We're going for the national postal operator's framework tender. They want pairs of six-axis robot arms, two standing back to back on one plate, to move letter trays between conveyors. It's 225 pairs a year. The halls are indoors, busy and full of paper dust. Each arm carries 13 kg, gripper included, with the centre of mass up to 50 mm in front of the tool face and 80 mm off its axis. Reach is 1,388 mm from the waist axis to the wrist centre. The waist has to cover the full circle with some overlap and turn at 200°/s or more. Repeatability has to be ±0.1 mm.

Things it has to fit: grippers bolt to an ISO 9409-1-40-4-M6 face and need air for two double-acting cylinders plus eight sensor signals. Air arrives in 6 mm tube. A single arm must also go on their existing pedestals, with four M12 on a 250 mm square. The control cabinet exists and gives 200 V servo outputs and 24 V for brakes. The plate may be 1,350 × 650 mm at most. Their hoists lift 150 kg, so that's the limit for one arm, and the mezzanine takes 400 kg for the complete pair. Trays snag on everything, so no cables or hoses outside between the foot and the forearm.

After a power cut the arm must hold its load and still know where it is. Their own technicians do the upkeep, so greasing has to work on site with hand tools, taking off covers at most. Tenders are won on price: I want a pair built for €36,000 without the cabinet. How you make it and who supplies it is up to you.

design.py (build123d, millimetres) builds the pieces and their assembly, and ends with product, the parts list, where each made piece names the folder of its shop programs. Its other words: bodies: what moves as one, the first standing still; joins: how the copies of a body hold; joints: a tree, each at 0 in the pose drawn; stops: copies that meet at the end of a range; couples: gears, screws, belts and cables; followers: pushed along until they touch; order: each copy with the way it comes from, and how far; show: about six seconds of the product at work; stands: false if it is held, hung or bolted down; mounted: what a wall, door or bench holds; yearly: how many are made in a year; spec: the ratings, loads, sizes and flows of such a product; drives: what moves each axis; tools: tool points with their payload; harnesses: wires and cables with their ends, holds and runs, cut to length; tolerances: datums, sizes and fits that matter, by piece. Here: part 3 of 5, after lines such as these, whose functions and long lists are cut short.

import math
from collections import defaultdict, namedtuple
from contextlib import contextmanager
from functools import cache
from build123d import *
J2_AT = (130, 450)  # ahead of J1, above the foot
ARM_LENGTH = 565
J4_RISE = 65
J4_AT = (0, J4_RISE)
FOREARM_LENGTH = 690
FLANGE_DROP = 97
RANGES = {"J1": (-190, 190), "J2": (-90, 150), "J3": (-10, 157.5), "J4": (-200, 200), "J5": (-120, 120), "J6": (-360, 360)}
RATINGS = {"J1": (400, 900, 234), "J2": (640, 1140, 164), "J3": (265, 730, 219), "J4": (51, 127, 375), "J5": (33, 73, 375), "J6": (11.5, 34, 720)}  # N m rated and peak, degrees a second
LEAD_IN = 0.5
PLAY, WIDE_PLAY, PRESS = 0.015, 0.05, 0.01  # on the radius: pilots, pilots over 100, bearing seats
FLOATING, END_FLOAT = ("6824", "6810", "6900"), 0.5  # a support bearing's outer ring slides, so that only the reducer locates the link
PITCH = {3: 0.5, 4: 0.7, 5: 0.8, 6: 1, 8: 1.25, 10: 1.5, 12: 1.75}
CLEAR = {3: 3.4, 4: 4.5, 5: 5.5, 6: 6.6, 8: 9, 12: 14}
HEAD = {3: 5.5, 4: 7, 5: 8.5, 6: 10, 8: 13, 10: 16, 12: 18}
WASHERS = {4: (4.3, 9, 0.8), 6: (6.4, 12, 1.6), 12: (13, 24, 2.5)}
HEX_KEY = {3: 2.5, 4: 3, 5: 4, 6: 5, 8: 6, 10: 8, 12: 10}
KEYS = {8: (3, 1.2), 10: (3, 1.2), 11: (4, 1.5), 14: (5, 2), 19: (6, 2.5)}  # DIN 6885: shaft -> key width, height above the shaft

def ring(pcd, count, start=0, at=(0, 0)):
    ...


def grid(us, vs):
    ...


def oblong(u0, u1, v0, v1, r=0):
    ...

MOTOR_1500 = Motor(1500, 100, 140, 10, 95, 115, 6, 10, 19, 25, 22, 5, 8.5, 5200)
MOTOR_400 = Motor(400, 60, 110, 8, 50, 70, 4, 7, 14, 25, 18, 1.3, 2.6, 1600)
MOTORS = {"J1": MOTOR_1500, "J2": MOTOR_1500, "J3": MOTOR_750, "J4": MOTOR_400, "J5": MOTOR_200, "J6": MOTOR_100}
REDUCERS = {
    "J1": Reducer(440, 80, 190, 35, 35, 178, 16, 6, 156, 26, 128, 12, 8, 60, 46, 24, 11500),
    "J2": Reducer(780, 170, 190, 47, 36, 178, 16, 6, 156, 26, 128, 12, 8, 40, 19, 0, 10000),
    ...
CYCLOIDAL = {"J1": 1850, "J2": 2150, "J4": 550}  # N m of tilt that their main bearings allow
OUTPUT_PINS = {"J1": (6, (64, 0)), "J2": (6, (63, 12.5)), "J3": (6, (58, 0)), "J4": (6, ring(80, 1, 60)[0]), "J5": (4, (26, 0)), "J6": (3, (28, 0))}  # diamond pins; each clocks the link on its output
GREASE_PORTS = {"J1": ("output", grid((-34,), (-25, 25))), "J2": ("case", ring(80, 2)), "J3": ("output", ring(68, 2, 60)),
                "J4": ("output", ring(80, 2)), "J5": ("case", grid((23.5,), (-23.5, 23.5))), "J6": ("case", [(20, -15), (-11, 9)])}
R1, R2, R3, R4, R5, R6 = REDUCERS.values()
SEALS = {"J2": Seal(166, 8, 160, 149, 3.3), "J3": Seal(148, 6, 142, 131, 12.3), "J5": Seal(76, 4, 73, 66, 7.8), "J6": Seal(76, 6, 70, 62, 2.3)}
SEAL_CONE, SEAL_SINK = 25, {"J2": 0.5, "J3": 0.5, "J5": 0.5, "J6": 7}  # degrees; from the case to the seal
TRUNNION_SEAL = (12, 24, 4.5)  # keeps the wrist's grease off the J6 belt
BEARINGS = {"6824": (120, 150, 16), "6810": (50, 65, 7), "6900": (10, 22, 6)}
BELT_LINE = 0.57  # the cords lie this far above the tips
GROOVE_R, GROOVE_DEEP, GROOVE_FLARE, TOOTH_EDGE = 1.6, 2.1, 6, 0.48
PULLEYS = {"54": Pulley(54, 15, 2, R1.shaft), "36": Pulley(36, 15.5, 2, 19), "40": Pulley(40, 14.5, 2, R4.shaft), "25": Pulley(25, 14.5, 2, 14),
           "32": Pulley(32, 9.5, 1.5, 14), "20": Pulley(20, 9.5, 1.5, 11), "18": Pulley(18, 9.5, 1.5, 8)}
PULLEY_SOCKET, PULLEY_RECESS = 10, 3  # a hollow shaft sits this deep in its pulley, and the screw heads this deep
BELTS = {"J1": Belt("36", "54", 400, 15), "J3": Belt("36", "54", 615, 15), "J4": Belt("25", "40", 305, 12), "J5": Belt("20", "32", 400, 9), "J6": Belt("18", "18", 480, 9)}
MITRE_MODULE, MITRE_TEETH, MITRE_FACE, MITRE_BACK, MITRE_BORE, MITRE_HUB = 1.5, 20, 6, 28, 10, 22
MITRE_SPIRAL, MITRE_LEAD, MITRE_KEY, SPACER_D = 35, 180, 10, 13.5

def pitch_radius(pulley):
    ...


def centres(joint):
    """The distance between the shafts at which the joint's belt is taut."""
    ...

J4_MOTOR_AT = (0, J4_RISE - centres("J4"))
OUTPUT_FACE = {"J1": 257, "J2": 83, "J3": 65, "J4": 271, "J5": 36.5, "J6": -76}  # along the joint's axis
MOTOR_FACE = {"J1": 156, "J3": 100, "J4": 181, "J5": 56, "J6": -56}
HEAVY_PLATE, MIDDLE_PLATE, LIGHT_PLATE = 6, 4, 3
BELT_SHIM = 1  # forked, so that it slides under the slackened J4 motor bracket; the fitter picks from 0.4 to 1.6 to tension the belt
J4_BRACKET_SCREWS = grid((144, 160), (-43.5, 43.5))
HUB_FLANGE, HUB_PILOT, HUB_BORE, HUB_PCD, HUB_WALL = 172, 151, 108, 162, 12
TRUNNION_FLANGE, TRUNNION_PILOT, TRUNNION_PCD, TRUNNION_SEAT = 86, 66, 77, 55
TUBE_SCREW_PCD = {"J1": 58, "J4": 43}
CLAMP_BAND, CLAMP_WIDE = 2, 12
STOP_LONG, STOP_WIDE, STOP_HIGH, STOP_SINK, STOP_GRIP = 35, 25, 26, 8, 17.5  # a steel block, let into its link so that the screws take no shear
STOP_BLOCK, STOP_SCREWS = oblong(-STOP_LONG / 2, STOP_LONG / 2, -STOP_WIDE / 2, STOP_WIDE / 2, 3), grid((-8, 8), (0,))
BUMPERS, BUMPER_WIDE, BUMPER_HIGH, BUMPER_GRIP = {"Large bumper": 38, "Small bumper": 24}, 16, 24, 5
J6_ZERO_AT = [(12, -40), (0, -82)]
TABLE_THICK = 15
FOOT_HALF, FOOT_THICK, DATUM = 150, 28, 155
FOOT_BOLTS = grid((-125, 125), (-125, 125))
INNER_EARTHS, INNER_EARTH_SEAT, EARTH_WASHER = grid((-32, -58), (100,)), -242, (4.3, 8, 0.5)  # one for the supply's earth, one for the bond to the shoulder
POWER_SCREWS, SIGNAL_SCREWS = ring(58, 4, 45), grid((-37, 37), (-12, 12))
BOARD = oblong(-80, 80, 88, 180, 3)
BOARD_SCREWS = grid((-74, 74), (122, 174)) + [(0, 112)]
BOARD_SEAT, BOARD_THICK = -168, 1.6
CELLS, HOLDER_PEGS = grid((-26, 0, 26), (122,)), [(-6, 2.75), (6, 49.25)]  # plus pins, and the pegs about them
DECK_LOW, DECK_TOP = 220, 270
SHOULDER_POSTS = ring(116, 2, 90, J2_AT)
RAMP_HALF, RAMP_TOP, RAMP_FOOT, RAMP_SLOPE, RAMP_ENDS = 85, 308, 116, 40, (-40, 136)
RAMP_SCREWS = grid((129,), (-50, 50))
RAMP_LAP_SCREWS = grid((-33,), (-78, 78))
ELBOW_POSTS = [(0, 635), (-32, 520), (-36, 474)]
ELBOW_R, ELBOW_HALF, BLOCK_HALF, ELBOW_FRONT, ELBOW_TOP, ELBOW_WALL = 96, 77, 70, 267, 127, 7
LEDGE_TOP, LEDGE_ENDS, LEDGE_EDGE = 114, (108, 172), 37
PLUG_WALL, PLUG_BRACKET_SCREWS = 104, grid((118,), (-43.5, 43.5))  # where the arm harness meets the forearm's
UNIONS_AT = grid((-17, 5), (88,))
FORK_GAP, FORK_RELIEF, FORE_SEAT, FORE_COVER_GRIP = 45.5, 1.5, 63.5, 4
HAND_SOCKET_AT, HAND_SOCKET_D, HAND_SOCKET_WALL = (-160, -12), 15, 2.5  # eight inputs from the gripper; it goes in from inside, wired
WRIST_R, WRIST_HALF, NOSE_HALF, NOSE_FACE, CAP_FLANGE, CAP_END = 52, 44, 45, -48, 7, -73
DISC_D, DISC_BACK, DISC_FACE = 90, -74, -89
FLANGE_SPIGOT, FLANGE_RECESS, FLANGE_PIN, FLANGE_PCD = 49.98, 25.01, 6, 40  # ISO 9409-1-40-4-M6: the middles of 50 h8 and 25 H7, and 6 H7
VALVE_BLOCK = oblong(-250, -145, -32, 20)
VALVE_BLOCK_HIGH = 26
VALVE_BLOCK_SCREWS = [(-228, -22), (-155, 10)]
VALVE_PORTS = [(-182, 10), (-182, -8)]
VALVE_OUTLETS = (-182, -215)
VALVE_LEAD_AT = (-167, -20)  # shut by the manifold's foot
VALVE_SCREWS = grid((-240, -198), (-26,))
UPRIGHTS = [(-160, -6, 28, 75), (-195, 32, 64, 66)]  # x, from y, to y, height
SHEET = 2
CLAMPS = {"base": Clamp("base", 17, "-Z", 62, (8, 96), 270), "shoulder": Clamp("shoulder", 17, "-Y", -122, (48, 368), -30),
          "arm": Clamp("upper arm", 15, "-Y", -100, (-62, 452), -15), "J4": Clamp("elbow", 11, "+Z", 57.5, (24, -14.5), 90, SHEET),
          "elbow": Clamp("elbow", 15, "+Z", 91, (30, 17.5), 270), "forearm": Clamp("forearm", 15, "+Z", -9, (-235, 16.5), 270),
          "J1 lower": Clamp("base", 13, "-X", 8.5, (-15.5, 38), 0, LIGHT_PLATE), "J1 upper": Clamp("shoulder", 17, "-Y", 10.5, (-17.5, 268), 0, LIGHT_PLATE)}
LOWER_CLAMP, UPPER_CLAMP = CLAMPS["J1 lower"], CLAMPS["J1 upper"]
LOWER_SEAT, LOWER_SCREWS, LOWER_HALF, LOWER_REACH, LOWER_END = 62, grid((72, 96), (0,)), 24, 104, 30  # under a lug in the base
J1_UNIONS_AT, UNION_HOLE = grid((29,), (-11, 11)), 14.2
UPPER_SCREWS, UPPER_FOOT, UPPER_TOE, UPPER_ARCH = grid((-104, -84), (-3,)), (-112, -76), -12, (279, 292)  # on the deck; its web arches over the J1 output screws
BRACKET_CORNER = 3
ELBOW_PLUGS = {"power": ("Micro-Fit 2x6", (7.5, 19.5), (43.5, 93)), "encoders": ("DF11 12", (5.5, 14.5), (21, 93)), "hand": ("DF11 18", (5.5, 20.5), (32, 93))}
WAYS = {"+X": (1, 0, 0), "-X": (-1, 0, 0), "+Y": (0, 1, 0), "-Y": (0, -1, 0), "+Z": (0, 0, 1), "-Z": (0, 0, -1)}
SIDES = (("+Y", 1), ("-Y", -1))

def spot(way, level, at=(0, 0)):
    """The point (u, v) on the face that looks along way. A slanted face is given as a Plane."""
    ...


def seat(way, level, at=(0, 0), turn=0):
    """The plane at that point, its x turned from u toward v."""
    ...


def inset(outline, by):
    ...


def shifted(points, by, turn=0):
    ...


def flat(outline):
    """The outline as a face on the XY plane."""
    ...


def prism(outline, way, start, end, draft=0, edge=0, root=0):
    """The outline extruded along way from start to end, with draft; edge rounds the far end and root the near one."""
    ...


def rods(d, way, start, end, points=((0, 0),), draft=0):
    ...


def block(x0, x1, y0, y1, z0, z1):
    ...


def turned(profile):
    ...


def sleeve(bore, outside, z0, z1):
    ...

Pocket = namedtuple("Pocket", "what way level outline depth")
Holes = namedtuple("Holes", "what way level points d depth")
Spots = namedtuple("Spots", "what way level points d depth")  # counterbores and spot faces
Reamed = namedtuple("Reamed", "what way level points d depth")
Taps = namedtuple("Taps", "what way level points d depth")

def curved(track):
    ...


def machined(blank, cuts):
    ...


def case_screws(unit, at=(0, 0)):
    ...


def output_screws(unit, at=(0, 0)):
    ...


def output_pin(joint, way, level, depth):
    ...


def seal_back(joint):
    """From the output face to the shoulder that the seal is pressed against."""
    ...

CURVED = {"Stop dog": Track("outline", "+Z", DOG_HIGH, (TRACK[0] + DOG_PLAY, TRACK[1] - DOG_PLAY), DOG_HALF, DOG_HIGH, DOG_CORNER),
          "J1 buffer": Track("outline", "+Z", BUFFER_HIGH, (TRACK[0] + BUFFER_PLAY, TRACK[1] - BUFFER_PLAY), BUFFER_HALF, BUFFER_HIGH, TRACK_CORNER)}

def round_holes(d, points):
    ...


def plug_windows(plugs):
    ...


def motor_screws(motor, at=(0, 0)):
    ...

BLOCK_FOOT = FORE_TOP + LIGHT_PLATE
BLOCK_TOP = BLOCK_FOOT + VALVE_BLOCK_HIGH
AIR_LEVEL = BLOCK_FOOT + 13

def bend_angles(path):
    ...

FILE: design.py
def strip(path, thick):
    """The section of bent sheet about its middle line, with an inside radius of one thickness."""
    def beside(point, heading, by):
        return point[0] - by * math.sin(heading), point[1] + by * math.cos(heading)

    headings, turns = bend_angles(path)
    bends = [(beside(p, h + t / 2, math.copysign(1.5 * thick, t) / math.cos(t / 2)), t) for p, h, t in zip(path[1:], headings, turns)]
    right, left = ([(*beside(path[0], headings[0], s * thick / 2), 0), *((*c, 2 * thick if s * t < 0 else -thick) for c, t in bends), (*beside(path[-1], headings[-1], s * thick / 2), 0)] for s in (-1, 1))
    return right + left[::-1]


RAMP_KNEE = RAMP_FOOT - (RAMP_TOP - DECK_TOP) / math.tan(math.radians(RAMP_SLOPE))
RAMP_PATH = [(x, z + SHEET / 2) for x, z in ((RAMP_ENDS[0], RAMP_TOP), (RAMP_KNEE, RAMP_TOP), (RAMP_FOOT, DECK_TOP), (RAMP_ENDS[1], DECK_TOP))]


def make_ramp():
    with BuildPart() as ramp:
        add(prism(strip(RAMP_PATH, SHEET), "+Y", -RAMP_HALF, RAMP_HALF))
        add(rods(5, "+Z", DECK_TOP - 1, RAMP_TOP + 5, RAMP_SCREWS + RAMP_LAP_SCREWS), mode=Mode.SUBTRACT)
    return ramp.part


# A fork, open upward, that ends behind the cable tube: the motor set slides back off its belt line and lifts out
BRACKET_THICK, BRACKET_HALF, BRACKET_NECK, BRACKET_ARMS, BRACKET_EARS, BRACKET_SLIDE = 5, 50, 30, (15, 35), (135, 169), 20
BRACKET_WEB, BRACKET_END = MOTOR_FACE["J4"] + BRACKET_THICK / 2, J4_MOTOR_AT[1] - 30
BRACKET_TOP = LEDGE_TOP + BELT_SHIM + BRACKET_THICK
BRACKET_PATH = [(BRACKET_EARS[0], BRACKET_TOP - BRACKET_THICK / 2), (BRACKET_WEB, BRACKET_TOP - BRACKET_THICK / 2), (BRACKET_WEB, BRACKET_END)]


def both_sides(half):
    return [*half, *((-u, v, r) for u, v, r in reversed(half) if u)]


def bracket_outline(top):
    """The fork in the flat, its arms ending at top."""
    (inner, outer), ear = BRACKET_ARMS, top - BRACKET_EARS[1] + BRACKET_EARS[0]
    return both_sides([(BRACKET_NECK - 8, BRACKET_END + 8, 8), (outer - 8, 20, 8), (outer + 1, ear - 1, -1), (BRACKET_HALF - 3, ear + 3, 3), (BRACKET_HALF - 3, top - 3, 3), (inner + 3, top - 3, 3), (*J4_AT, -inner)])


def cuts_j4_motor_bracket():
    return [Taps("motor screws", "+X", MOTOR_FACE["J4"] + BRACKET_THICK, motor_screws(MOTOR_400, J4_MOTOR_AT), MOTOR_400.m, BRACKET_THICK + 2),
            Holes("screws", "+Z", BRACKET_TOP, J4_BRACKET_SCREWS, CLEAR[5], BRACKET_THICK + 1)]


def make_j4_motor_bracket():
    with BuildPart() as bracket:
        add(prism(bracket_outline(200), "+X", BRACKET_EARS[1] + 3, 200))
        add(prism(shifted(bracket_outline(200), (200 + BRACKET_EARS[0], 0), 90), "+Z", LEDGE_TOP, BRACKET_TOP + 1))
        add(prism(strip(BRACKET_PATH, BRACKET_THICK), "+Y", -BRACKET_HALF - 1, BRACKET_HALF + 1), mode=Mode.INTERSECT)
        add(rods(MOTOR_400.pilot + 0.4, "+X", BRACKET_EARS[1], 200, [J4_MOTOR_AT]), mode=Mode.SUBTRACT)
    return machined(bracket.part, cuts_j4_motor_bracket())


# A wall for the plug pairs and hose unions hangs from two ears; its tongue reaches back to the clamp on the J4 axis
PLUG_BRACKET_PATH = [(17.5, CLAMPS["J4"].level - SHEET / 2), (PLUG_WALL - SHEET / 2, CLAMPS["J4"].level - SHEET / 2), (PLUG_WALL - SHEET / 2, LEDGE_TOP + SHEET / 2), (125, LEDGE_TOP + SHEET / 2)]
PLUG_BRACKET_WINDOWS, TONGUE, PLUG_WALL_EDGES = round_holes(UNION_HOLE, UNIONS_AT) + plug_windows(ELBOW_PLUGS), (-32, -9), (77, 107)


def plug_bracket_outline(bottom, top):
    (right, left), (low, high), half, ear = TONGUE, PLUG_WALL_EDGES, BRACKET_HALF, LEDGE_EDGE
    return [(right, bottom, 0), (left, bottom, 0), (left + 8, low - 8, -8), (half - 3, low + 3, 3), (half, top, 0), (ear, top, 0), (ear - 2, high + 2, -2),
            (2 - ear, high + 2, -2), (-ear, top, 0), (-half, top, 0), (5 - half, low + 15, 5), (right - 5, low - 10, -5)]


def make_plug_bracket():
    with BuildPart() as bracket:
        add(prism(strip(PLUG_BRACKET_PATH, SHEET), "+Y", -BRACKET_HALF - 1, BRACKET_HALF + 1))
        add(prism(plug_bracket_outline(0, ELBOW_TOP), "+X", 0, BRACKET_WEB), mode=Mode.INTERSECT)
        add([prism(window, "+X", PLUG_WALL - SHEET, PLUG_WALL) for window in PLUG_BRACKET_WINDOWS], mode=Mode.SUBTRACT)
        add(rods(CLEAR[4], "+Z", 0, ELBOW_TOP, PLUG_BRACKET_SCREWS) + rods(CLEAR[5], "+Z", 0, ELBOW_TOP, [CLAMPS["J4"].screw]), mode=Mode.SUBTRACT)
    return bracket.part


# A shelf for the two hose unions, with a tab turned down for the clamp
LOWER_TAB = LOWER_CLAMP.level + LIGHT_PLATE / 2
LOWER_PATH = [(LOWER_REACH, LOWER_SEAT - LIGHT_PLATE / 2), (LOWER_TAB, LOWER_SEAT - LIGHT_PLATE / 2), (LOWER_TAB, LOWER_END)]
LOWER_HOLES = round_holes(CLEAR[5], LOWER_SCREWS) + round_holes(UNION_HOLE, J1_UNIONS_AT)


def make_j1_lower_bracket():
    with BuildPart() as bracket:
        add(prism(strip(LOWER_PATH, LIGHT_PLATE), "+Y", -LOWER_HALF, LOWER_HALF))
        fillet(bracket.edges().filter_by(Axis.Z).group_by(Axis.X)[-1] + bracket.edges().filter_by(Axis.X).group_by(Axis.Z)[0], BRACKET_CORNER)
        add([prism(hole, "-Z", LOWER_SEAT, LOWER_SEAT - LIGHT_PLATE) for hole in LOWER_HOLES], mode=Mode.SUBTRACT)
        add(rods(CLEAR[5], "+X", LOWER_CLAMP.level, LOWER_CLAMP.level + LIGHT_PLATE, [LOWER_CLAMP.screw]), mode=Mode.SUBTRACT)
    return bracket.part


# A web on edge, with a foot at the rear; it reaches under the ramp and down to the mouth of the cable tube
UPPER_WEB = UPPER_CLAMP.level + LIGHT_PLATE / 2
UPPER_PATH = [(UPPER_WEB, UPPER_ARCH[0]), (UPPER_WEB, DECK_TOP + LIGHT_PLATE / 2), (UPPER_TOE, DECK_TOP + LIGHT_PLATE / 2)]


def upper_bracket_outline(bottom):
    """The web in the flat, its foot ending at bottom."""
    (rear, front), (under, top), (x, z), r = UPPER_FOOT, UPPER_ARCH, UPPER_CLAMP.screw, BRACKET_CORNER
    return [(rear + r, bottom + r, r), (front - r, bottom + r, r), (front + r, under - r, -r), (-52, under - 6, -6), (x - 8, z, 6.5), (x + 5, z, 6.5), (-48, top - 6, 6), (rear + r, top - r, r)]


def make_j1_upper_bracket():
    face, back = UPPER_CLAMP.level, UPPER_CLAMP.level + LIGHT_PLATE
    with BuildPart() as bracket:
        add(prism(upper_bracket_outline(DECK_TOP), "+Y", face, back))
        add(block(*UPPER_FOOT, face, back, DECK_TOP, DECK_TOP + 2 * LIGHT_PLATE), mode=Mode.SUBTRACT)
        add(prism(strip(UPPER_PATH, LIGHT_PLATE), "+X", *UPPER_FOOT))
        fillet(bracket.edges().filter_by(Axis.Z).group_by(Axis.Y)[0], BRACKET_CORNER)
        add(rods(CLEAR[5], "+Z", DECK_TOP, DECK_TOP + LIGHT_PLATE, UPPER_SCREWS) + rods(CLEAR[5], "+Y", face, back, [UPPER_CLAMP.screw]), mode=Mode.SUBTRACT)
    return bracket.part


VALVE_BRACKET_HOLES = round_holes(CLEAR[4], VALVE_SCREWS) + round_holes(16, [VALVE_LEAD_AT])


def upright_path(x, high):
    return [(x - 8, BLOCK_TOP + LIGHT_PLATE / 2), (x, BLOCK_TOP + LIGHT_PLATE / 2), (x, BLOCK_TOP + high), (x + 22, BLOCK_TOP + high)]


def valve_bracket_outline(ends):
    """The base, with a finger to each end for the two uprights."""
    (x1, a0, a1, _), (x2, b0, b1, _) = UPRIGHTS
    return [(-252, -45, 3), (-150, -45, 3), (-147, a0 - LIGHT_PLATE, 0), (x1 - 10, a0 - LIGHT_PLATE, 0), (x1 - 10, a0, 0), (ends[0], a0, 0), (ends[0], a1, 0),
            (x2 - 10, a1, 0), (x2 - 10, b0, 0), (ends[1], b0, 0), (ends[1], b1, 0), (-222, b1 - 3, 3), (-252, 12, 3)]


def make_valve_bracket():
    with BuildPart() as bracket:
        add(prism(valve_bracket_outline([x - 8 for x, *_ in UPRIGHTS]), "+Z", BLOCK_TOP, BLOCK_TOP + LIGHT_PLATE))
        add([prism(strip(upright_path(x, high), LIGHT_PLATE), "+Y", y0, y1) for x, y0, y1, high in UPRIGHTS])
        add([prism(hole, "+Z", BLOCK_TOP, BLOCK_TOP + LIGHT_PLATE) for hole in VALVE_BRACKET_HOLES], mode=Mode.SUBTRACT)
    return bracket.part


# ================================================================ milled and turned
def cuts_valve_block():
    cuts = [Taps("air inlets", "-Z", BLOCK_FOOT, VALVE_PORTS, 5, 6), Holes("air risers", "-Z", BLOCK_FOOT, VALVE_PORTS, 4.2, 10.6),
            Taps("block screws", "-Z", BLOCK_FOOT, VALVE_BLOCK_SCREWS, 4, 9), Taps("valve screws", "+Z", BLOCK_TOP, VALVE_SCREWS, 4, 10),
            Holes("valve lead", "-Z", BLOCK_FOOT, [VALVE_LEAD_AT], 17, VALVE_BLOCK_HIGH + 0.5),
            Holes("air galleries", "-X", -250, [(y, AIR_LEVEL) for _, y in VALVE_PORTS], 6.5, 72), Taps("gallery plugs", "-X", -250, [(y, AIR_LEVEL) for _, y in VALVE_PORTS], 8, 10)]
    for way, face in (("+Y", 20), ("-Y", -32)):
        outlets = grid(VALVE_OUTLETS, (AIR_LEVEL,))
        cuts += [Taps("air outlets", way, face, outlets, 5, 5.2), Holes("air outlets", way, face, outlets, 4.2, min(abs(face - y) for _, y in VALVE_PORTS) - 2.4)]
    return cuts


def make_valve_block():
    with BuildPart() as body:
        add(prism(VALVE_BLOCK, "+Z", BLOCK_FOOT, BLOCK_TOP))
    return machined(body.part, cuts_valve_block())


HUB_END = HUB_WALL + BEARINGS["6824"][2]
TRUNNION_NOSE, TRUNNION_BACK, MITRE_SHAFT_ENDS, J6_PULLEY_SEAT = 31.5, TRUNNION_SEAT + 4, (15, 76), 65
SHAFT_FLAT, MITRE_SCREW = 0.7, 22
MITRE_SEAT = BEARINGS["6900"][0] + PRESS  # under both bearings, ground to 10 m5
KEY_OUTLINE = oblong(-1.5, 1.5, MITRE_SCREW - MITRE_KEY / 2, MITRE_SCREW + MITRE_KEY / 2, 1.45)
SEAL_LAND, TRUNNION_BOSS = TRUNNION_SEAL[0] / 2, TRUNNION_BACK + LEAD_IN + TRUNNION_SEAL[2]  # the land is induction hardened and ground
TUBES = {"J1": (40, 44, 68, 98), "J4": (30, 33, 52, 83.5)}  # bore, outside, flange, length
PROFILES = {
    "Support hub": [(HUB_BORE / 2, -6, 2), (HUB_FLANGE / 2, -6, LEAD_IN), (HUB_FLANGE / 2, 0), (HUB_PILOT / 2 - WIDE_PLAY, 0), (HUB_PILOT / 2 - WIDE_PLAY, HUB_WALL - 2, LEAD_IN),
                    (64, HUB_WALL - 2), (64, HUB_WALL), (60 + PRESS, HUB_WALL), (60 + PRESS, HUB_END, 1), (HUB_BORE / 2, HUB_END, 2)],
    "Wrist trunnion": [(11 + PRESS / 2, TRUNNION_NOSE, LEAD_IN), (25 + PRESS, TRUNNION_NOSE, 1), (25 + PRESS, WRIST_HALF), (27, WRIST_HALF), (27, FORK_GAP), (TRUNNION_PILOT / 2 - PLAY, FORK_GAP, LEAD_IN),
                       (TRUNNION_PILOT / 2 - PLAY, TRUNNION_SEAT), (TRUNNION_FLANGE / 2, TRUNNION_SEAT), (TRUNNION_FLANGE / 2, TRUNNION_BACK, LEAD_IN), (15, TRUNNION_BACK), (15, TRUNNION_BOSS, LEAD_IN),
                       (TRUNNION_SEAL[1] / 2, TRUNNION_BOSS, LEAD_IN), (TRUNNION_SEAL[1] / 2, TRUNNION_BACK + LEAD_IN), (11 + PRESS / 2, TRUNNION_BACK + LEAD_IN, 0.3),
                       (11 + PRESS / 2, TRUNNION_BACK - 6.05), (9.5, TRUNNION_BACK - 6.05), (9.5, TRUNNION_NOSE + 6), (11 + PRESS / 2, TRUNNION_NOSE + 6)],
    "Mitre shaft": [(0, MITRE_SHAFT_ENDS[0]), (5 - PRESS, MITRE_SHAFT_ENDS[0], LEAD_IN), (5 - PRESS, TRUNNION_NOSE - 1), (MITRE_SEAT / 2, TRUNNION_NOSE), (MITRE_SEAT / 2, TRUNNION_BACK), (SEAL_LAND, TRUNNION_BACK),
                    (SEAL_LAND, J6_PULLEY_SEAT - 2), (SEAL_LAND - 1, J6_PULLEY_SEAT), (4, J6_PULLEY_SEAT), (4, MITRE_SHAFT_ENDS[1], LEAD_IN), (0, MITRE_SHAFT_ENDS[1])],
    "Tool flange": [(0, 6.5 - FLANGE_DROP), (FLANGE_RECESS / 2, 6.5 - FLANGE_DROP), (FLANGE_RECESS / 2, -FLANGE_DROP, LEAD_IN), (FLANGE_SPIGOT / 2, -FLANGE_DROP, LEAD_IN), (FLANGE_SPIGOT / 2, DISC_FACE),
                    (DISC_D / 2, DISC_FACE, 1), (DISC_D / 2, DISC_BACK, LEAD_IN), (SEALS["J6"].spigot / 2, DISC_BACK, LEAD_IN), (SEALS["J6"].spigot / 2, OUTPUT_FACE["J6"]), (0, OUTPUT_FACE["J6"])],
    **{f"{joint} cable tube": [(bore / 2, -3, 2.5), (flange / 2, -3), (flange / 2, 0), *grid((REDUCERS[joint].bore / 2 - WIDE_PLAY,), (0, 7)), (d / 2, 8), (d / 2, long, LEAD_IN), (bore / 2, long, 1)]
       for joint, (bore, d, flange, long) in TUBES.items()},
}
TURNED_CUTS = {
    "Support hub": [Holes("screws", "-Z", -6, ring(HUB_PCD, 6), CLEAR[5], 7)],
    "Wrist trunnion": [Holes("screws", "+Z", TRUNNION_BACK, ring(TRUNNION_PCD, 4, 45), CLEAR[4], 5)],
    "Mitre shaft": [Pocket("keyseat", "+X", 5, KEY_OUTLINE, 1.8), Pocket("pulley flat", "+X", 4, oblong(-8, 8, 66.3, 73.3, 3.2), SHAFT_FLAT)],
    "Tool flange": [Spots("screw heads", "-Z", DISC_FACE, output_screws(R6), 6, 6), Holes("screws", "-Z", DISC_FACE + 6, output_screws(R6), CLEAR[3], 7.5),
                    Taps("tool screws", "-Z", -FLANGE_DROP, ring(FLANGE_PCD, 4, 45), 6, 10), Reamed("tool pin", "-Z", -FLANGE_DROP, ring(FLANGE_PCD, 1), FLANGE_PIN, 8),
                    output_pin("J6", "+Z", OUTPUT_FACE["J6"], 4), Reamed("zeroing hole", "-X", -DISC_D / 2, [J6_ZERO_AT[1]], 4, 6)],
    **{f"{joint} cable tube": [Holes("screws", "-Z", -3, ring(pcd, 2), CLEAR[3], 4)] for joint, pcd in TUBE_SCREW_PCD.items()},
}


def make_turned(name):
    return machined(turned(PROFILES[name]), TURNED_CUTS[name])


def cuts_stop_block():
    return [Spots("screw heads", "+Z", STOP_HIGH, STOP_SCREWS, 14, STOP_HIGH - STOP_GRIP), Holes("screws", "+Z", STOP_GRIP, STOP_SCREWS, CLEAR[8], STOP_GRIP + 0.5)]


def make_stop_block():
    with BuildPart() as body:
        add(prism(STOP_BLOCK, "+Z", 0, STOP_HIGH))
    return machined(body.part, cuts_stop_block())


def make_curved(name):
    with BuildPart() as segment:
        add(curved(CURVED[name]))
    return segment.part


HOLLOW_SHAFTS = {"54": R1, "40": R4}  # their pulleys are made, with a socket and a web for four screws; the others are bought finish-bored


def tip_radius(name):
    return round(pitch_radius(name) - BELT_LINE, 2)


def shaft_screws(unit):
    return ring((unit.shaft + unit.bore) / 2, 4, 45)


def pulley_profile(name):
    pulley, tip = PULLEYS[name], tip_radius(name)
    top, bore = pulley.rim + pulley.face, pulley.bore / 2
    if name not in HOLLOW_SHAFTS:
        return [(bore, 0, 0.3), (tip + 2.5, 0), (tip + 2.5, pulley.rim), (tip, pulley.rim), (tip, top, 0.3), (bore, top, 0.3)]
    web, floor = HOLLOW_SHAFTS[name].bore / 2, top - PULLEY_RECESS
    return [(bore + PLAY, 0, LEAD_IN), (tip + 2.5, 0), (tip + 2.5, pulley.rim - 0.5), (tip, pulley.rim), (tip, top, 0.3),
            (bore + 1, top), (bore + 1, floor), (web, floor), (web, PULLEY_SOCKET), (bore + PLAY, PULLEY_SOCKET)]


def cuts_pulley(name):
    pulley = PULLEYS[name]
    if name in HOLLOW_SHAFTS:
        return [Holes("screws", "+Z", pulley.rim + pulley.face - PULLEY_RECESS, shaft_screws(HOLLOW_SHAFTS[name]), CLEAR[3], 5)]
    return [Taps("set screw", "+X", tip_radius(name), [(0, pulley.rim + pulley.face / 2)], 4, tip_radius(name) - pulley.bore / 2 + 2)]


def groove_outline(tip):
    """An HTD groove on +x: round root, flared flanks and rounded tooth edges."""
    root, flare = tip - GROOVE_DEEP + GROOVE_R, math.radians(GROOVE_FLARE)
    u, v = root * math.cos(flare), GROOVE_R + TOOTH_EDGE - root * math.sin(flare)
    [(x, y)] = shifted([(max(math.sqrt((tip - TOOTH_EDGE + 0.02) ** 2 - v**2), u + 0.05), v)], (0, 0), GROOVE_FLARE)
    return [(root, 0, GROOVE_R), (x, -y, -TOOTH_EDGE), (tip + 0.3, -y - 0.4, 0), (tip + 0.3, y + 0.4, 0), (x, y, -TOOTH_EDGE)]


def make_pulley(name):
    pulley = PULLEYS[name]
    with BuildPart() as wheel:
        add(turned(pulley_profile(name)))
        with BuildSketch(Plane.XY.offset(pulley.rim)):
            with PolarLocations(0, pulley.teeth):
                add(flat(groove_outline(tip_radius(name))))
        extrude(amount=pulley.face, mode=Mode.SUBTRACT)
        if pulley.bore in KEYS:
            wide, high = KEYS[pulley.bore]
            add(block(0, pulley.bore / 2 + high + 0.2, -wide / 2, wide / 2, 0, 20), mode=Mode.SUBTRACT)
    return machined(wheel.part, cuts_pulley(name))


def make_battery_board():
    with BuildPart() as board:
        add(prism(BOARD, "+Z", 0, BOARD_THICK))
        add(rods(3.2, "+Z", 0, BOARD_THICK, BOARD_SCREWS), mode=Mode.SUBTRACT)
        add(rods(2.64, "+Z", 0, BOARD_THICK, [peg for cell in CELLS for peg in shifted(HOLDER_PEGS, cell)]), mode=Mode.SUBTRACT)
    return board.part


# ================================================================ bought
def thread(d, start, end, male=False):
    return {"male": male, "d": d, "pitch": PITCH[d], "from": list(start), "to": list(end)}


def tapped(d, points, start, end):
    return [thread(d, (*p, start), (*p, end)) for p in points]


def thread_holes(threads):
    return [Solid.make_cylinder(t["d"] / 2, math.dist(t["from"], t["to"]), Plane(t["from"], z_dir=Vector(t["to"]) - Vector(t["from"]))) for t in threads]


def make_screw(standard, m, length):
    high = {"ISO4762": m, "ISO7380": 0.55 * m, "ISO4026": 0}[standard]
    with BuildPart() as screw:
        add(turned([(0, -length), (m / 2, -length, 0.1 * m), (m / 2, 0), (0, 0)]))
        if standard == "ISO4762":
            add(turned([(0, 0), (HEAD[m] / 2, 0), (HEAD[m] / 2, high, 0.1 * m), (0, high)]))
        elif standard == "ISO7380":
            rim = {4: 3.8, 6: 5.25}[m]
            add(turned([(0, 0), (rim, 0), (rim, 0.15 * high), (0.79 * rim, 0.65 * high), (0.44 * rim, high), (0, high)]))
        with BuildSketch(Plane.XY.offset(high)):
            RegularPolygon({"ISO4762": HEX_KEY[m], "ISO7380": 0.625 * m, "ISO4026": m / 2}[standard] / 2, 6, major_radius=False)
        extrude(amount=-0.55 * (high or m), mode=Mode.SUBTRACT)
    return screw.part


def make_ring(bore, outside, wide):
    with BuildPart() as part:
        add(sleeve(bore, outside, 0, wide))
    return part.part


def diamond(d, long):
    """The head of a locating pin, relieved to two lands on x so that it locates one way only."""
    flanks = [(u * d, v * d, 0) for u, v in ((0.7, 0), (0, 0.4), (-0.7, 0), (0, -0.4))]
    return turned([(0, 0), (d / 2, 0), (d / 2, long, LEAD_IN), (0, long)]) & prism(flanks, "+Z", 0, long)


def make_diamond_pin():
    with BuildPart() as pin:
        add(sleeve(0, 8 + 2 * PRESS, -12, 0))
        add(diamond(7.96, 12))
    return pin.part


def make_bearing_ring(name, inner):
    bore, outside, wide = BEARINGS[name]
    race, face = (bore + 0.32 * (outside - bore) + 0.1 * (not inner)) / 2, (bore if inner else outside) / 2
    balls = [(race, 0.2 * wide), (race + 0.08 * (outside - bore), wide / 2), (race, 0.8 * wide)] if name in FLOATING else []  # a ridge that runs in the outer ring's groove
    return make_revolved([(face, 0), (race, 0), *balls, (race, wide), (face, wide)])


def seal_size(joint):
    return REDUCERS[joint].out_d, SEALS[joint].d, SEALS[joint].wide


def make_seal(bore, outside, wide):
    shaft = bore / 2
    with BuildPart() as seal:
        add(turned([(shaft + 0.6, 0), (outside / 2 + 0.15, 0), (outside / 2 + 0.15, wide), (outside / 2 - 1, wide), (outside / 2 - 1, 1.2), (shaft + 1.4, 1.2), (shaft + 1, wide - 1), (shaft, wide - 1), (shaft, wide - 2)]))
    return seal.part


def motor_zones(motor):
    """Where stator, brake and encoder end, behind the flange."""
    return -round(0.6 * motor.length), motor.cap - motor.length, -motor.length


def motor_sockets(motor):
    """The power and the encoder socket: plug, its size across, and the middle of the mouth."""
    x, z = 0.5 * motor.frame - (10 if motor.frame > 60 else 2), motor.cap / 2 - motor.length
    y = 9 if motor.frame > 40 else 6.5
    power = ("Mini-Fit 2x3", (14.2, 10, 9)) if motor.amps > 3 else ("Micro-Fit 2x3", (10.3, 7.3, 6))
    return [(*power, (x, y - 1, z)), ("DF11 6", (8.4, 5.4, 4.5), (x, -y, z))]


def shaft_end_thread(motor):
    return tapped(6, [(0, 0)], motor.reach, motor.reach - 16) if motor.shaft > 14 else []


def make_motor(motor, part):
    stator_end, brake_end, end = motor_zones(motor)
    half, drum, shaft = motor.frame / 2, 0.29 * motor.frame, motor.shaft / 2
    with BuildPart() as piece:
        if part == "rotor":
            add(sleeve(0, motor.shaft, brake_end + 1, motor.reach))
            add(sleeve(0, 2 * drum, stator_end + 5, -motor.flange - 1))
            wide, high = KEYS[motor.shaft]
            add(block(0, shaft + high, -wide / 2, wide / 2, motor.reach - (16 if motor.shaft > 11 else 10), motor.reach))
            if holes := thread_holes(shaft_end_thread(motor)):
                add(holes, mode=Mode.SUBTRACT)
        elif part == "encoder":
            add(prism([(0, 0, min(half - 2, 30))], "-Z", brake_end, end, edge=3))
            x, y, _ = motor_sockets(motor)[1][2]
            add(block(0, x, 1.9 * y, -1.9 * y, end + 2, brake_end))
            add([block(x - deep, x, y - wide / 2, y + wide / 2, z - high / 2, z + high / 2) for _, (wide, high, deep), (x, y, z) in motor_sockets(motor)], mode=Mode.SUBTRACT)
        else:
            top, bottom = (0, stator_end) if part == "stator" else (stator_end, brake_end)
            add(prism(oblong(-half, half, -half, half, motor.corner), "-Z", top, bottom))
            with BuildSketch(Plane.XY.offset(-motor.flange)):
                with PolarLocations(motor.pcd / 2 + 10, 4, 45):
                    SlotCenterToCenter(20, HEAD[motor.m] + 3)
            extrude(amount=-motor.length, mode=Mode.SUBTRACT)
            if part == "stator":
                add(sleeve(0, motor.pilot, 0, 2.5))
                add(sleeve(0, 2 * drum + 1, stator_end + 4, -motor.flange), mode=Mode.SUBTRACT)
                add(rods(CLEAR[motor.m], "-Z", 0, -motor.flange, motor_screws(motor)), mode=Mode.SUBTRACT)
            add(sleeve(0, motor.shaft + 0.1, end, 3), mode=Mode.SUBTRACT)
    return piece.part


def pulley_threads(name):
    return [thread(cut.d, spot(cut.way, cut.level, cut.points[0]), spot(cut.way, cut.level - cut.depth, cut.points[0])) for cut in cuts_pulley(name) if isinstance(cut, Taps)]


def reducer_threads(joint, part):
    unit, (greased, ports) = REDUCERS[joint], GREASE_PORTS[joint]
    top = unit.out_long + unit.thick
    ports = ports * (part == greased and joint not in ("J4", "J6"))
    if part == "output":
        extra = tapped(3, ring(TUBE_SCREW_PCD[joint], 2), 0, 7) if joint in TUBES else tapped(6, motor_screws(MOTOR_1500), 0, 12) if joint == "J2" else []
        return tapped(unit.out_m, output_screws(unit), 0, 2 * unit.out_m + 5 * (joint == "J4")) + extra + tapped(5, ports, 0, 6.5)
    if part == "case":
        posts = {"J2": shifted(SHOULDER_POSTS, (-J2_AT[0], -J2_AT[1])), "J3": shifted(ELBOW_POSTS[:2], (0, -ARM_LENGTH))}.get(joint, [])
        return tapped(4, [(u, -v) for u, v in posts], top, top - 7.5) + tapped(5, ports, top, top - 6.5)
    return tapped(3, shaft_screws(unit), top + unit.reach, top + unit.reach - 8) if unit.bore > 20 else []

def make_reducer(joint, part):
    """z = 0 is the output face; the input lies toward +z."""
    unit, cycloidal, (greased, ports) = REDUCERS[joint], joint in CYCLOIDAL, GREASE_PORTS[joint]
    top, shaft, rim = unit.out_long + unit.thick, unit.shaft / 2, unit.out_d / 2
    room = 0.3 * unit.d if cycloidal else 1.27 * unit.size
    wall, lid = (13, 8) if unit.d > 120 else (8.5, {"J4": 4, "J5": 8, "J6": 6}[joint])
    pilot = unit.d / 2 - (WIDE_PLAY if unit.d > 120 else PLAY)
    with BuildPart() as piece:
        if part == "case":  # outer race and input cover, with the flexspline of a strain wave unit
            add(turned([(rim + 0.05, unit.out_long), (pilot, unit.out_long, LEAD_IN), (pilot, top, LEAD_IN), (shaft + 0.05, top), (shaft + 0.05, top - lid), (rim + 0.05, top - lid)]))
            if not cycloidal:
                add(sleeve(2 * room - 2, 2 * room, wall + 1, top - lid))
            if unit.flange < unit.thick:
                add(sleeve(unit.pcd - HEAD[unit.m] - 1, unit.d, unit.out_long + unit.flange, top), mode=Mode.SUBTRACT)
            add(rods(CLEAR[unit.m], "+Z", 0, top, case_screws(unit)), mode=Mode.SUBTRACT)
        elif part == "output":  # inner race, with the carrier or the circular spline
            hole, (pin, (u, v)) = (unit.bore + 7 * (joint == "J2")) / 2, OUTPUT_PINS[joint]
            nose = [(rim - PLAY, 0, LEAD_IN)]
            if seal := SEALS.get(joint):
                cone = (rim - seal.spigot / 2) / math.tan(math.radians(SEAL_CONE))
                nose = [(seal.spigot / 2 - PLAY, 0, LEAD_IN), (seal.spigot / 2 - PLAY, seal.spigot_long), (rim - PLAY, seal.spigot_long + cone)]
            add(turned([(hole, 0), *nose, (rim - PLAY, top - lid - 0.1), (room + 0.1, top - lid - 0.1), (room + 0.1, wall), (hole, wall)]))
            add(Plane((u, -v, 0), x_dir=(v, u, 0), z_dir=WAYS["-Z"]) * diamond(pin - 2 * PRESS, pin))
            if joint == "J2":
                add(sleeve(0, MOTOR_1500.pilot + 2 * PLAY, 0, 3), mode=Mode.SUBTRACT)
        else:  # shaft, with two discs on their eccentrics or the wave generator
            end = top + unit.reach
            add(turned([(unit.bore / 2, wall + 0.1), (shaft, wall + 0.1), (shaft, end, 0.3), (unit.bore / 2, end)]))
            if cycloidal:
                add([Pos(throw, 0, level) * sleeve(unit.shaft - 4, 2 * room - 4, wall + 2, wall + 18) for throw, level in ((1.5, 0), (-1.5, 18))])
            else:
                add(sleeve(unit.shaft - 1, 2 * room - 2.1, wall + 2, wall + 2 + unit.size / 2.5))
            if unit.bore in KEYS:
                wide, high = KEYS[unit.bore]
                add(block(0, unit.bore / 2 + high + 0.2, -wide / 2, wide / 2, 0, MOTOR_1500.reach), mode=Mode.SUBTRACT)
                add(sleeve(CLEAR[6], unit.bore + 1, MOTOR_1500.reach, MOTOR_1500.reach + 4))
            elif joint == "J6":  # a shoulder behind the mitre gear's spacer, and a keyseat
                add(sleeve(0, SPACER_D, top + 0.5, -OUTPUT_FACE[joint] - TRUNNION_NOSE))
                add(Pos(Z=-OUTPUT_FACE[joint]) * Rot(X=180) * make_key(), mode=Mode.SUBTRACT)
            elif unit.shaft in KEYS:
                wide, high = KEYS[unit.shaft]
                add(block(0, shaft + high, -wide / 2, wide / 2, end - 10, end))
        for at in ports if part == greased else ():  # ways into the gear room
            mouth, bend, inside = (0, 6, wall + 1) if part == "output" else (top, top - (6 if lid > 6 else 3), top - lid - 1)
            way = Vector(*at).normalized() * min(math.hypot(*at), room - 6) - Vector(*at) + Vector(0, 0, inside - bend)
            add([Pos(*at) * sleeve(0, 4.2, *sorted((mouth, bend + math.copysign(0.5, bend - mouth)))), Solid.make_cylinder(1.2, way.length, Plane((*at, bend), z_dir=way))], mode=Mode.SUBTRACT)
        if holes := thread_holes(reducer_threads(joint, part)):
            add(holes, mode=Mode.SUBTRACT)
    return piece.part


def make_belt(joint):
    """The driven pulley at the origin, the motor's along +x; the teeth are left off"""
    belt = BELTS[joint]
    inside = [(0, 0, tip_radius(belt.driven) + 0.02), (centres(joint), 0, tip_radius(belt.driver) + 0.02)]
    with BuildPart() as band:
        add(prism(inset(inside, -1.6), "+Z", -belt.wide / 2, belt.wide / 2))
        add(prism(inside, "+Z", -belt.wide / 2, belt.wide / 2), mode=Mode.SUBTRACT)
    return band.part


MITRE_THREAD = [thread(4, (MITRE_HUB / 2, 0, MITRE_SCREW), (MITRE_BORE / 2 - 1, 0, MITRE_SCREW))]


def make_mitre_gear(hand):
    """The cones' apex is the origin; hand is 1 for a right-hand spiral and -1 for a left."""
    pitch, lean = MITRE_MODULE * MITRE_TEETH / 2, 1.25 * MITRE_MODULE / math.sqrt(2)
    toe = 1 - MITRE_FACE / (pitch * math.sqrt(2))
    wide, high = KEYS[MITRE_BORE]
    with BuildPart() as tooth:
        for k in (1, (1 + toe) / 2, toe):
            twist = hand * math.degrees(math.sqrt(2) * math.tan(math.radians(MITRE_SPIRAL)) * math.log(k))
            with BuildSketch(Rot(Z=twist) * Plane((k * pitch, 0, k * pitch), x_dir=(1, 0, -1), z_dir=(1, 0, 1)).location):
                flank = [(k * MITRE_MODULE * h, k * MITRE_MODULE * w) for h, w in ((-1.5, 0.93), (0, 0.74), (1, 0.31))]
                with BuildLine():
                    for side in (1, -1):
                        ThreePointArc(*[(h, side * w) for h, w in flank])
                    for h, w in flank[::2]:
                        Line((h, w), (h, -w))
                make_face()
        loft()
    with BuildPart() as gear:
        add(turned([(MITRE_BORE / 2, toe * (pitch + lean)), (toe * (pitch - lean), toe * (pitch + lean)), (pitch - lean, pitch + lean),
                    (MITRE_HUB / 2, 2 * pitch - MITRE_HUB / 2), (MITRE_HUB / 2, MITRE_BACK), (MITRE_BORE / 2, MITRE_BACK)]))
        with PolarLocations(0, MITRE_TEETH):
            add(tooth.part)
        add([block(0, MITRE_BORE / 2 + high + 0.2, -wide / 2, wide / 2, 0, MITRE_BACK), *thread_holes(MITRE_THREAD)], mode=Mode.SUBTRACT)
    return gear.part


def clamp_eye(bore):
    return bore / 2 + 9, 0, bore / 2 + CLAMP_BAND


def make_clamp(bore):
    x, _, z = clamp_eye(bore)
    with BuildPart() as clamp:
        add(prism([(0, 0, CLAMP_WIDE / 2), (x, -CLAMP_WIDE / 2, 0), (x, CLAMP_WIDE / 2, 0)], "+Z", 0, CLAMP_BAND + 0.5))
        add(rods(bore + 2 * CLAMP_BAND - 0.2, "+Y", -CLAMP_WIDE / 2, CLAMP_WIDE / 2, [(x, z)]))
        add(rods(bore, "+Y", -CLAMP_WIDE, CLAMP_WIDE, [(x, z)]) + rods(CLEAR[5], "+Z", 0, 3), mode=Mode.SUBTRACT)
    return clamp.part


def make_spacer(length):
    with BuildPart() as spacer:
        with BuildSketch():
            RegularPolygon(3.5, 6, major_radius=False)
        extrude(amount=length)
        add(sleeve(0, 4, -6, 0))
        add(sleeve(0, 4, length - 9, length), mode=Mode.SUBTRACT)
    return spacer.part


def make_nut():  # ISO 4032 M5
    with BuildPart() as nut:
        with BuildSketch():
            RegularPolygon(4, 6, major_radius=False)
            Circle(2.5, mode=Mode.SUBTRACT)
        extrude(amount=4.7)
    return nut.part


def make_key():  # DIN 6885 A
    with BuildPart() as key:
        add(prism(KEY_OUTLINE, "+X", 3.2, 6.2))
    return key.part


def make_bumper(name):
    with BuildPart() as bumper:
        add(prism(oblong(-BUMPERS[name] / 2, BUMPERS[name] / 2, -BUMPER_WIDE / 2, BUMPER_WIDE / 2, 4), "+Z", 0, BUMPER_HIGH, edge=1, root=3.2))
        add([sleeve(0, CLEAR[5], 0, BUMPER_GRIP), sleeve(0, HEAD[5] + 0.5, BUMPER_GRIP, BUMPER_HIGH)], mode=Mode.SUBTRACT)
    return bumper.part


def make_revolved(profile):
    with BuildPart() as part:
        add(turned(profile))
    return part.part


def blanking_plug(bore, wall):
    r = bore / 2
    return [(0, 0), (r - 2, 0), (r - 2, -wall - 4), (r - 1, -wall - 4), (r + min(1, r / 10), -wall - 1), (r, -wall - 0.2), (r, 0), (r + 3, 0), (r + 3, 2, 1), (0, 2)]


HAND_SOCKET = [(0, -17.5), (6, -17.5), (6, -3), (10, -3, 0.5), (10, 0), (HAND_SOCKET_D / 2, 0), (HAND_SOCKET_D / 2, 7), (6, 7), (6, -4), (0, -4)]
NIPPLE = [(0.8, -5), (2.5, -5), (2.5, 0), (4, 0), (4, 3), (2, 3.5), (2, 5), (3, 6), (2, 8), (0.8, 8)]
STRAIGHT_FITTING = [(1.3, -4), (2.5, -4), (2.5, 0), (5.5, 0), (5.5, 16, 1), (3, 16), (3, 4), (1.3, 4)]
BULKHEAD = [(3, -16), (7, -16), (7, 0), (9.5, 0), (9.5, 5), (6, 5), (6, 15), (3, 15), (3, 2), (2, 2), (2, -3), (3, -3)]
ROTARY_UNION = [(3, -16), (7, -16), (7, 0), (9.5, 0), (9.5, 12), (6, 12), (6, 24), (3, 24), (3, 11), (2, 11), (2, -3), (3, -3)]  # its turning socket is drawn in one with the body
POWER_PLUG = [(0, 12), (17, 12), (17, 5), (21, 5), (21, 24, 2), (14, 24), (14, 33, 3), (0, 33)]


def make_elbow_fitting():
    with BuildPart() as fitting:
        add(turned([(0, -4), (2.5, -4), (2.5, 0), (5.5, 0), (5.5, 10), (0, 10)]))
        add(prism([(0, 11, 7.5)], "+X", -8, 17, edge=1.5, root=4))
        add(rods(2.6, "+Z", -4, 11) + rods(6, "+X", -2, 17, [(0, 11)]), mode=Mode.SUBTRACT)
    return fitting.part


VALVE_FOOT = BLOCK_TOP + LIGHT_PLATE
VALVE_SIDES, VALVE_PORT_AT = (-8, -48), (-229, VALVE_FOOT + 42)  # supply on the left, exhaust on the right
VALVE_THREAD = [thread(5, spot(way, y, VALVE_PORT_AT), spot(way, y - 6 * side, VALVE_PORT_AT)) for (way, side), y in zip(SIDES, VALVE_SIDES)]
VALVE_TOP, VALVE_TOP_PORT = VALVE_FOOT + 47, (-208, -38)
VALVE_THREAD += tapped(5, [VALVE_TOP_PORT], VALVE_TOP, VALVE_TOP - 6)


def make_valve_manifold():
    with BuildPart() as valves:
        add(prism(oblong(-250, -156, -47, -9, 1), "+Z", VALVE_FOOT, VALVE_FOOT + 30))
        for y0, y1 in ((-48, -29), (-27, -8)):
            add(prism(oblong(-240, -168, y0, y1, 1), "+Z", VALVE_FOOT + 28, VALVE_TOP))
            add([prism([(x, (y0 + y1) / 2, 4)], "+Z", VALVE_TOP, VALVE_TOP + 4, edge=1) for x in (-232, -176)])  # manual overrides
            for x0, x1 in ((-260, -238), (-170, -148)):  # solenoids
                add(prism(oblong(x0, x1, y0, y1, 2), "+Z", VALVE_FOOT + 3, VALVE_FOOT + 29))
                add(prism(oblong(x0, x1, y0, y1, 2), "+Z", VALVE_FOOT + 29.6, VALVE_FOOT + 58, edge=1.5))
        add(rods(CLEAR[4], "+Z", VALVE_FOOT, VALVE_FOOT + 10, VALVE_SCREWS) + rods(9, "+Z", VALVE_FOOT + 10, VALVE_FOOT + 60, VALVE_SCREWS), mode=Mode.SUBTRACT)
        add(rods(6, "+Y", -47, -35, grid((-228, -214, -188, -178), (VALVE_FOOT + 16,))), mode=Mode.SUBTRACT)  # push-in ports for the hand
        add([prism(shifted(oblong(-7.1, 7.1, -2.5, 2.5), VALVE_LEAD_AT), "+Z", VALVE_FOOT, VALVE_FOOT + 4.5), *thread_holes(VALVE_THREAD)], mode=Mode.SUBTRACT)
    return valves.part


def make_power_receptacle():
    with BuildPart() as receptacle:
        add(prism(oblong(-25, 25, -25, 25, 5), "+Z", 0, 3))
        add(turned([(0, -12), (20, -12), (20, 0), (17, 0), (17, 12), (0, 12)]))
        add(rods(CLEAR[4], "+Z", 0, 3, POWER_SCREWS), mode=Mode.SUBTRACT)
    return receptacle.part


def make_signal_receptacle():
    with BuildPart() as receptacle:
        add(prism(oblong(-42, 42, -18, 18, 4), "+Z", 0, 3))
        add(prism(oblong(-29.5, 29.5, -14.5, 14.5, 6), "+Z", -10, 20))
        add(prism(oblong(-26, 26, -11, 11, 3), "+Z", 8, 20), mode=Mode.SUBTRACT)
        for x in (-31.5, 29):  # latches
            add(prism([(0, 9, 4), (9, 24, 3), (-9, 24, 3)], "+X", x, x + 2.5))
        add(rods(CLEAR[4], "+Z", 0, 3, SIGNAL_SCREWS), mode=Mode.SUBTRACT)
    return receptacle.part


def make_edge_trim(slot, wall):
    with BuildPart() as trim:
        add(prism(slot, "+Z", 0, wall))
        add(prism(inset(slot, -4), "+Z", wall, wall + 2, edge=1))
        add(prism(inset(slot, 2), "+Z", 0, wall + 2), mode=Mode.SUBTRACT)
    return trim.part


# ================================================================ assembly
UP, DOWN, LEFT, RIGHT, AHEAD, BEHIND = (WAYS[w] for w in ("+Z", "-Z", "+Y", "-Y", "+X", "-X"))
SCREW_NAMES = {"ISO4762": "Cap screw", "ISO7380": "Button screw", "ISO4026": "Set screw"}
MOTOR_PARTS, REDUCER_PARTS = ("stator", "brake", "encoder", "rotor"), ("case", "output", "input")
LINKS = ("base", "shoulder", "upper arm", "elbow", "forearm", "wrist", "flange")
places, bodies, screw_sizes = defaultdict(list), defaultdict(list), {}
order, joins, joints, stops, followers, couples, drives, tools, harnesses, flows = ([] for _ in range(10))
benches = [order]


def point(frame, at=(0, 0, 0)):
    return [round(v, 4) for v in (frame * Pos(*at)).position]


def direction(frame, way):
    return [round(v, 7) for v in (frame * Pos(*way)).position - frame.position]


def on(frame, way, level, at=(0, 0), turn=0):
    return frame * seat(way, level, at, turn).location


def link_frames(stand):
    pose = stand.pose
    base = Pos(*stand.at, TABLE_THICK) * Rot(Z=stand.heading)
    shoulder = base * Rot(Z=pose["J1"])
    arm = shoulder * Pos(J2_AT[0], 0, J2_AT[1]) * Rot(Y=pose["J2"])
    elbow = arm * Pos(Z=ARM_LENGTH) * Rot(Y=pose["J3"] - 90)
    forearm = elbow * Pos(FOREARM_LENGTH, 0, J4_RISE) * Rot(X=pose["J4"])
    wrist = forearm * Rot(Y=pose["J5"] - 90)
    return dict(zip(LINKS, (base, shoulder, arm, elbow, forearm, wrist, wrist * Rot(Z=-pose["J6"]))))


def new_copy(piece, body, place):
    places[piece].append(place)
    bodies[body].append(f"{piece}-{len(places[piece])}")
    return bodies[body][-1]


def step(copies, frame, way, travel):
    benches[-1].append({"put": copies, "from": direction(frame, way), "travel": travel})


def way_in(frame, *moves):
    """The last step comes in by several moves, given from its place outward."""
    benches[-1][-1] = {"put": benches[-1][-1]["put"], "path": [direction(frame, move) for move in moves]}


def from_the_side(count, way):
    """The last steps come in under an overhang."""
    benches[-1][-count:] = [{"put": last["put"], "path": [[0, 0, 50], way]} for last in benches[-1][-count:]]


class Robot:
    """Puts one arm together, and notes its copies, joins, joints and steps."""

    def __init__(self, stand):
        self.stand, self.frames, self.last, self.motors, self.units, self.clamps, self.earths = stand, link_frames(stand), {}, {}, {}, {}, {}
        with self.bench("robot", self.frames["base"], UP, 100):
            for stage in (self.waist, self.shoulder_joint, self.elbow_joint, self.forearm_roll, self.wrist, self.plug_bracket, self.connector_box, self.valve_set, self.covers):
                stage()
        for at in FOOT_BOLTS:
            foot = on(self.frames["base"], "+Z", FOOT_THICK, at)
            self.screws_on_washers(12, 45, "base", foot, "+Z", 0, [(0, 0)], False)
            from_the_side(2, direction(foot, (*at, 0)))

    def named(self, word):
        return "frame" if word == "base" else f"{self.stand.name} {word}"

    def copy(self, piece, body, place):
        self.last[piece] = new_copy(piece, self.named(body), place)
        return self.last[piece]

    def put(self, piece, body, place=None, way=UP, travel=60, join=None):
        place = self.frames[body] if place is None else place
        name = self.copy(piece, body, place)
        step([name], place, way, travel)
        if join:
            joins.append([name, self.last[join[0]], join[1]])
        return name

    @contextmanager
    def bench(self, name, frame, way, travel):
        benches.append([])
        yield
        steps = benches.pop()
        benches[-1].append({"group": self.named(name), "steps": steps})
        step(["@" + self.named(name)], frame, way, travel)

    def screws(self, m, length, body, frame, way, level, points, standard="ISO4762", locked=False):
        piece = f"{SCREW_NAMES[standard]} M{m}x{length}" + " with thread lock" * (locked or standard == "ISO4026")
        screw_sizes[piece] = (standard, m, length)
        step([self.copy(piece, body, on(frame, way, level, p)) for p in points], on(frame, way, level), UP, length + 5)

    def screws_on_washers(self, m, length, body, frame, way, level, points, locked=True):
        step([self.copy(f"Washer M{m}", body, on(frame, way, level, p)) for p in points], on(frame, way, level), UP, length + 5)
        self.screws(m, length, body, frame, way, level + WASHERS[m][2] * sum(WAYS[way]), points, locked=locked)

    def hinge(self, name, parent, child, place, **more):
        joints.append({"name": self.named(name), "type": "hinge", "on": self.named(parent), "moves": self.named(child), "at": point(place), "axis": direction(place, UP), **more})

    def reducer(self, joint, case, output, axis, carrier=None, turn=0):
        """The joint and its gear unit. axis is +1 where the joint turns about the unit's own z."""
        parent, child = LINKS[int(joint[1]) - 1:int(joint[1]) + 1]
        parts = [self.copy(f"{joint} reducer {part}", body, place) for part, body, place in zip(REDUCER_PARTS, (parent, child, f"{joint} input"), (case, output, case * Rot(Z=turn)))]
        step(parts, case, UP, 60)
        pivot = case * Pos(Z=REDUCERS[joint].out_long) * Rot(X=90 - 90 * axis)
        self.hinge(joint, parent, child, pivot, range=[end - self.stand.pose[joint] for end in RANGES[joint]])
        self.hinge(f"{joint} input", carrier or parent, f"{joint} input", pivot)
        couples.append({"follows": self.named(f"{joint} input"), "drive": self.named(joint), "ratio": REDUCERS[joint].ratio + (not carrier), "between": [parts[2], parts[1]], "unit": True})
        self.units[joint] = case

    def motor(self, joint, body, place, rotor_body=None):
        motor = MOTORS[joint]
        parts = [self.copy(f"Motor {motor.watts} W {part}", (rotor_body or f"{joint} rotor") if part == "rotor" else body, place) for part in MOTOR_PARTS]
        step(parts, place, DOWN, 40)
        rated, peak, speed = RATINGS[joint]
        drives.append({"joint": self.named(joint), "by": [parts[0], parts[3]], "rated": rated, "peak": peak, "speed": speed, "brake": True, **({"with": self.named("J5")} if joint == "J6" else {})})
        self.motors[joint] = (parts[2], place)

    def keyed_pulley(self, name, body, shaft, middle, rim_outward=False, on_flat=False):
        """The pulley on a solid shaft, the middle of its teeth that far along it."""
        pulley = PULLEYS[name]
        centre = shaft * Pos(Z=middle)
        wheel = self.put(f"Pulley {name}T 5M", body, centre * Rot(X=180 * rim_outward) * Pos(Z=-pulley.rim - pulley.face / 2), DOWN if rim_outward else UP, 40)
        tip = pulley.bore / 2 + (-SHAFT_FLAT if on_flat else KEYS[pulley.bore][1])
        self.screws(4, 6, body, centre, "+X", tip + 6, [(0, 0)], "ISO4026")
        return wheel

    def hollow_pulley(self, joint):
        """The pulley on a unit's hollow shaft; gives the copy and the middle of its teeth."""
        unit, name = REDUCERS[joint], BELTS[joint].driven
        pulley, place = PULLEYS[name], self.units[joint] * Pos(Z=unit.out_long + unit.thick + unit.reach - PULLEY_SOCKET)
        wheel = self.put(f"Pulley {name}T 5M", f"{joint} input", place)
        self.screws(3, 10, f"{joint} input", place, "+Z", pulley.rim + pulley.face - PULLEY_RECESS, shaft_screws(unit), locked=True)
        return wheel, place * Pos(Z=pulley.rim + pulley.face / 2)

    def motor_set(self, joint, body, face, turn, plate, driven, rim_outward=False, plate_place=None):
        """Motor, plate and pulley, the pulley in line with the driven one."""
        motor, place = MOTORS[joint], face * Rot(Z=turn)
        self.put(plate, body, face if plate_place is None else plate_place)
        self.motor(joint, body, place)
        self.screws(motor.m, 2 * math.ceil((motor.flange + motor.m) / 2), body, place, "-Z", -motor.flange, motor_screws(motor))
        return self.keyed_pulley(BELTS[joint].driver, f"{joint} rotor", place, (place.inverse() * driven[1]).position.Z, rim_outward)

    def lay_belt(self, joint, body, teeth, motor, way=None):
        """With a way, the endless belt slides onto one pulley's open side, and the other pulley later enters its loop.
        Without, both pulleys stand free under a cover: it is hooked over one and rolled onto the other while the motor is slack in its slots."""
        toward = (teeth.inverse() * motor).position
        band = self.copy(f"{joint} belt", body, teeth * Rot(Z=math.degrees(math.atan2(toward.Y, toward.X))))
        if way:
            step([band], self.frames[body], way, 30)
        else:
            benches[-1].append({"put": [band], "in_place": "threaded"})

    def belt_drive(self, joint, body, driver, driven, shaft=None):
        motor, shaft, band = self.motors[joint][1], self.named(shaft or f"{joint} input"), self.last[f"{joint} belt"]
        self.hinge(f"{joint} rotor", body, f"{joint} rotor", motor)
        joints[-1]["axis"] = next(j["axis"] for j in joints if j["name"] == shaft)
        couples.append({"follows": self.named(f"{joint} rotor"), "drive": shaft, "between": [driver, driven[0]], "belt": band})  # J6's rotor turns with J5 too, one to one

    def bearing(self, name, place, inner, outer, way=UP, travel=30):
        """inner, outer: the body of each ring and the piece that it is pressed on or into, or None where it slides."""
        rings = [self.copy(f"Bearing {name} {ring_name} ring", body, place) for ring_name, (body, _) in (("inner", inner), ("outer", outer))]
        step(rings, place, way, travel)
        joins.extend([ring_copy, self.last[piece], "press"] for ring_copy, (_, piece) in zip(rings, (inner, outer)) if piece)

    def mitre_gear(self, hand, body, shaft):
        """Keyed, with its back on a spacer that is ground to set the mounting distance."""
        gear = self.put(f"{hand}-hand mitre gear", body, shaft, DOWN, 30)
        self.screws(4, 6, body, shaft, "+X", MITRE_BORE / 2 + KEYS[MITRE_BORE][1] + 6, [(0, MITRE_SCREW)], "ISO4026")
        return gear

    def cable_tube(self, joint, body, output):
        self.put(f"{joint} cable tube", body, output, DOWN, 110)
        self.screws(3, 8, body, output, "-Z", -3, ring(TUBE_SCREW_PCD[joint], 2))

    def clamp(self, name):
        clamp = CLAMPS[name]
        place = on(self.frames[clamp.link], clamp.way, clamp.level, clamp.screw, clamp.toward)
        band = self.put(f"Harness clamp {clamp.bore}", clamp.link, place, travel=20)
        self.clamps[name] = {"by": band, "after": band, "at": point(place, clamp_eye(clamp.bore)), "along": direction(place, LEFT)}
        self.screws(5, 12 if clamp.sheet else 10, clamp.link, place, "+Z", CLAMP_BAND + 0.5, [(0, 0)], locked=bool(clamp.sheet))
        if clamp.sheet:
            self.put("Nut M5", clamp.link, on(place, "-Z", -clamp.sheet), travel=10)
        if name == "J4":  # on the plug bracket's tongue
            way_in(self.frames[clamp.link], (0, 0, -12), (35, 16, 0), (0, 0, 110))

    def earth_screw(self, name, body, place):
        """One ring terminal to a screw, on a serrated washer; the screw is drawn seated, without the terminal's thickness"""
        self.put("Earth washer", body, place, travel=15)
        self.screws(4, 8, body, place, "+Z", EARTH_WASHER[2], [(0, 0)], "ISO7380")
        self.earths[name] = self.last["Button screw M4x8"], place * Pos(Z=EARTH_WASHER[2])

    def stop_block(self, body, place):
        self.put("Stop block", body, place, travel=20)
        self.screws(8, 30, body, place, "+Z", STOP_GRIP, STOP_SCREWS)

    def bumper(self, piece, body, face):
        self.put(piece, body, place := self.frames[body] * face.location, travel=20)
        self.screws(5, 16, body, place, "+Z", BUMPER_GRIP, [(0, 0)], locked=True)

    def grease_points(self, body, inlet, drain):
        self.put("Grease nipple", body, inlet, travel=15)
        self.put("Drain plug", body, drain, travel=10)

    def seal(self, joint, body, case, housing):
        self.put(f"{joint} lip seal", body, case * Pos(Z=seal_back(joint)), travel=20, join=(housing, "press"))

    def fitting(self, place):
        return self.put("Elbow fitting", "forearm", place, travel=10), place

    def fork_screws(self, joint, parent, child, case, output, half, case_screw):
        """Bolts a unit to its barrel and closes the right side with the hub. The case is tightened last, when both bearings have found their line."""
        unit, hub = REDUCERS[joint], case * Pos(Z=-OUTPUT_FACE[joint] - half - HUB_WALL)
        self.screws(8, 25, child, output, "-Z", -12, output_screws(unit))
        with self.bench(f"{joint} hub", hub, DOWN, 110):
            self.put("Support hub", parent, hub)
            self.bearing("6824", hub * Pos(Z=HUB_WALL), (parent, "Support hub"), (child, None))
        self.screws(5, 16, parent, hub, "-Z", -6, ring(HUB_PCD, 6))
        self.screws(unit.m, case_screw, parent, case, "+Z", unit.out_long + unit.flange, case_screws(unit))
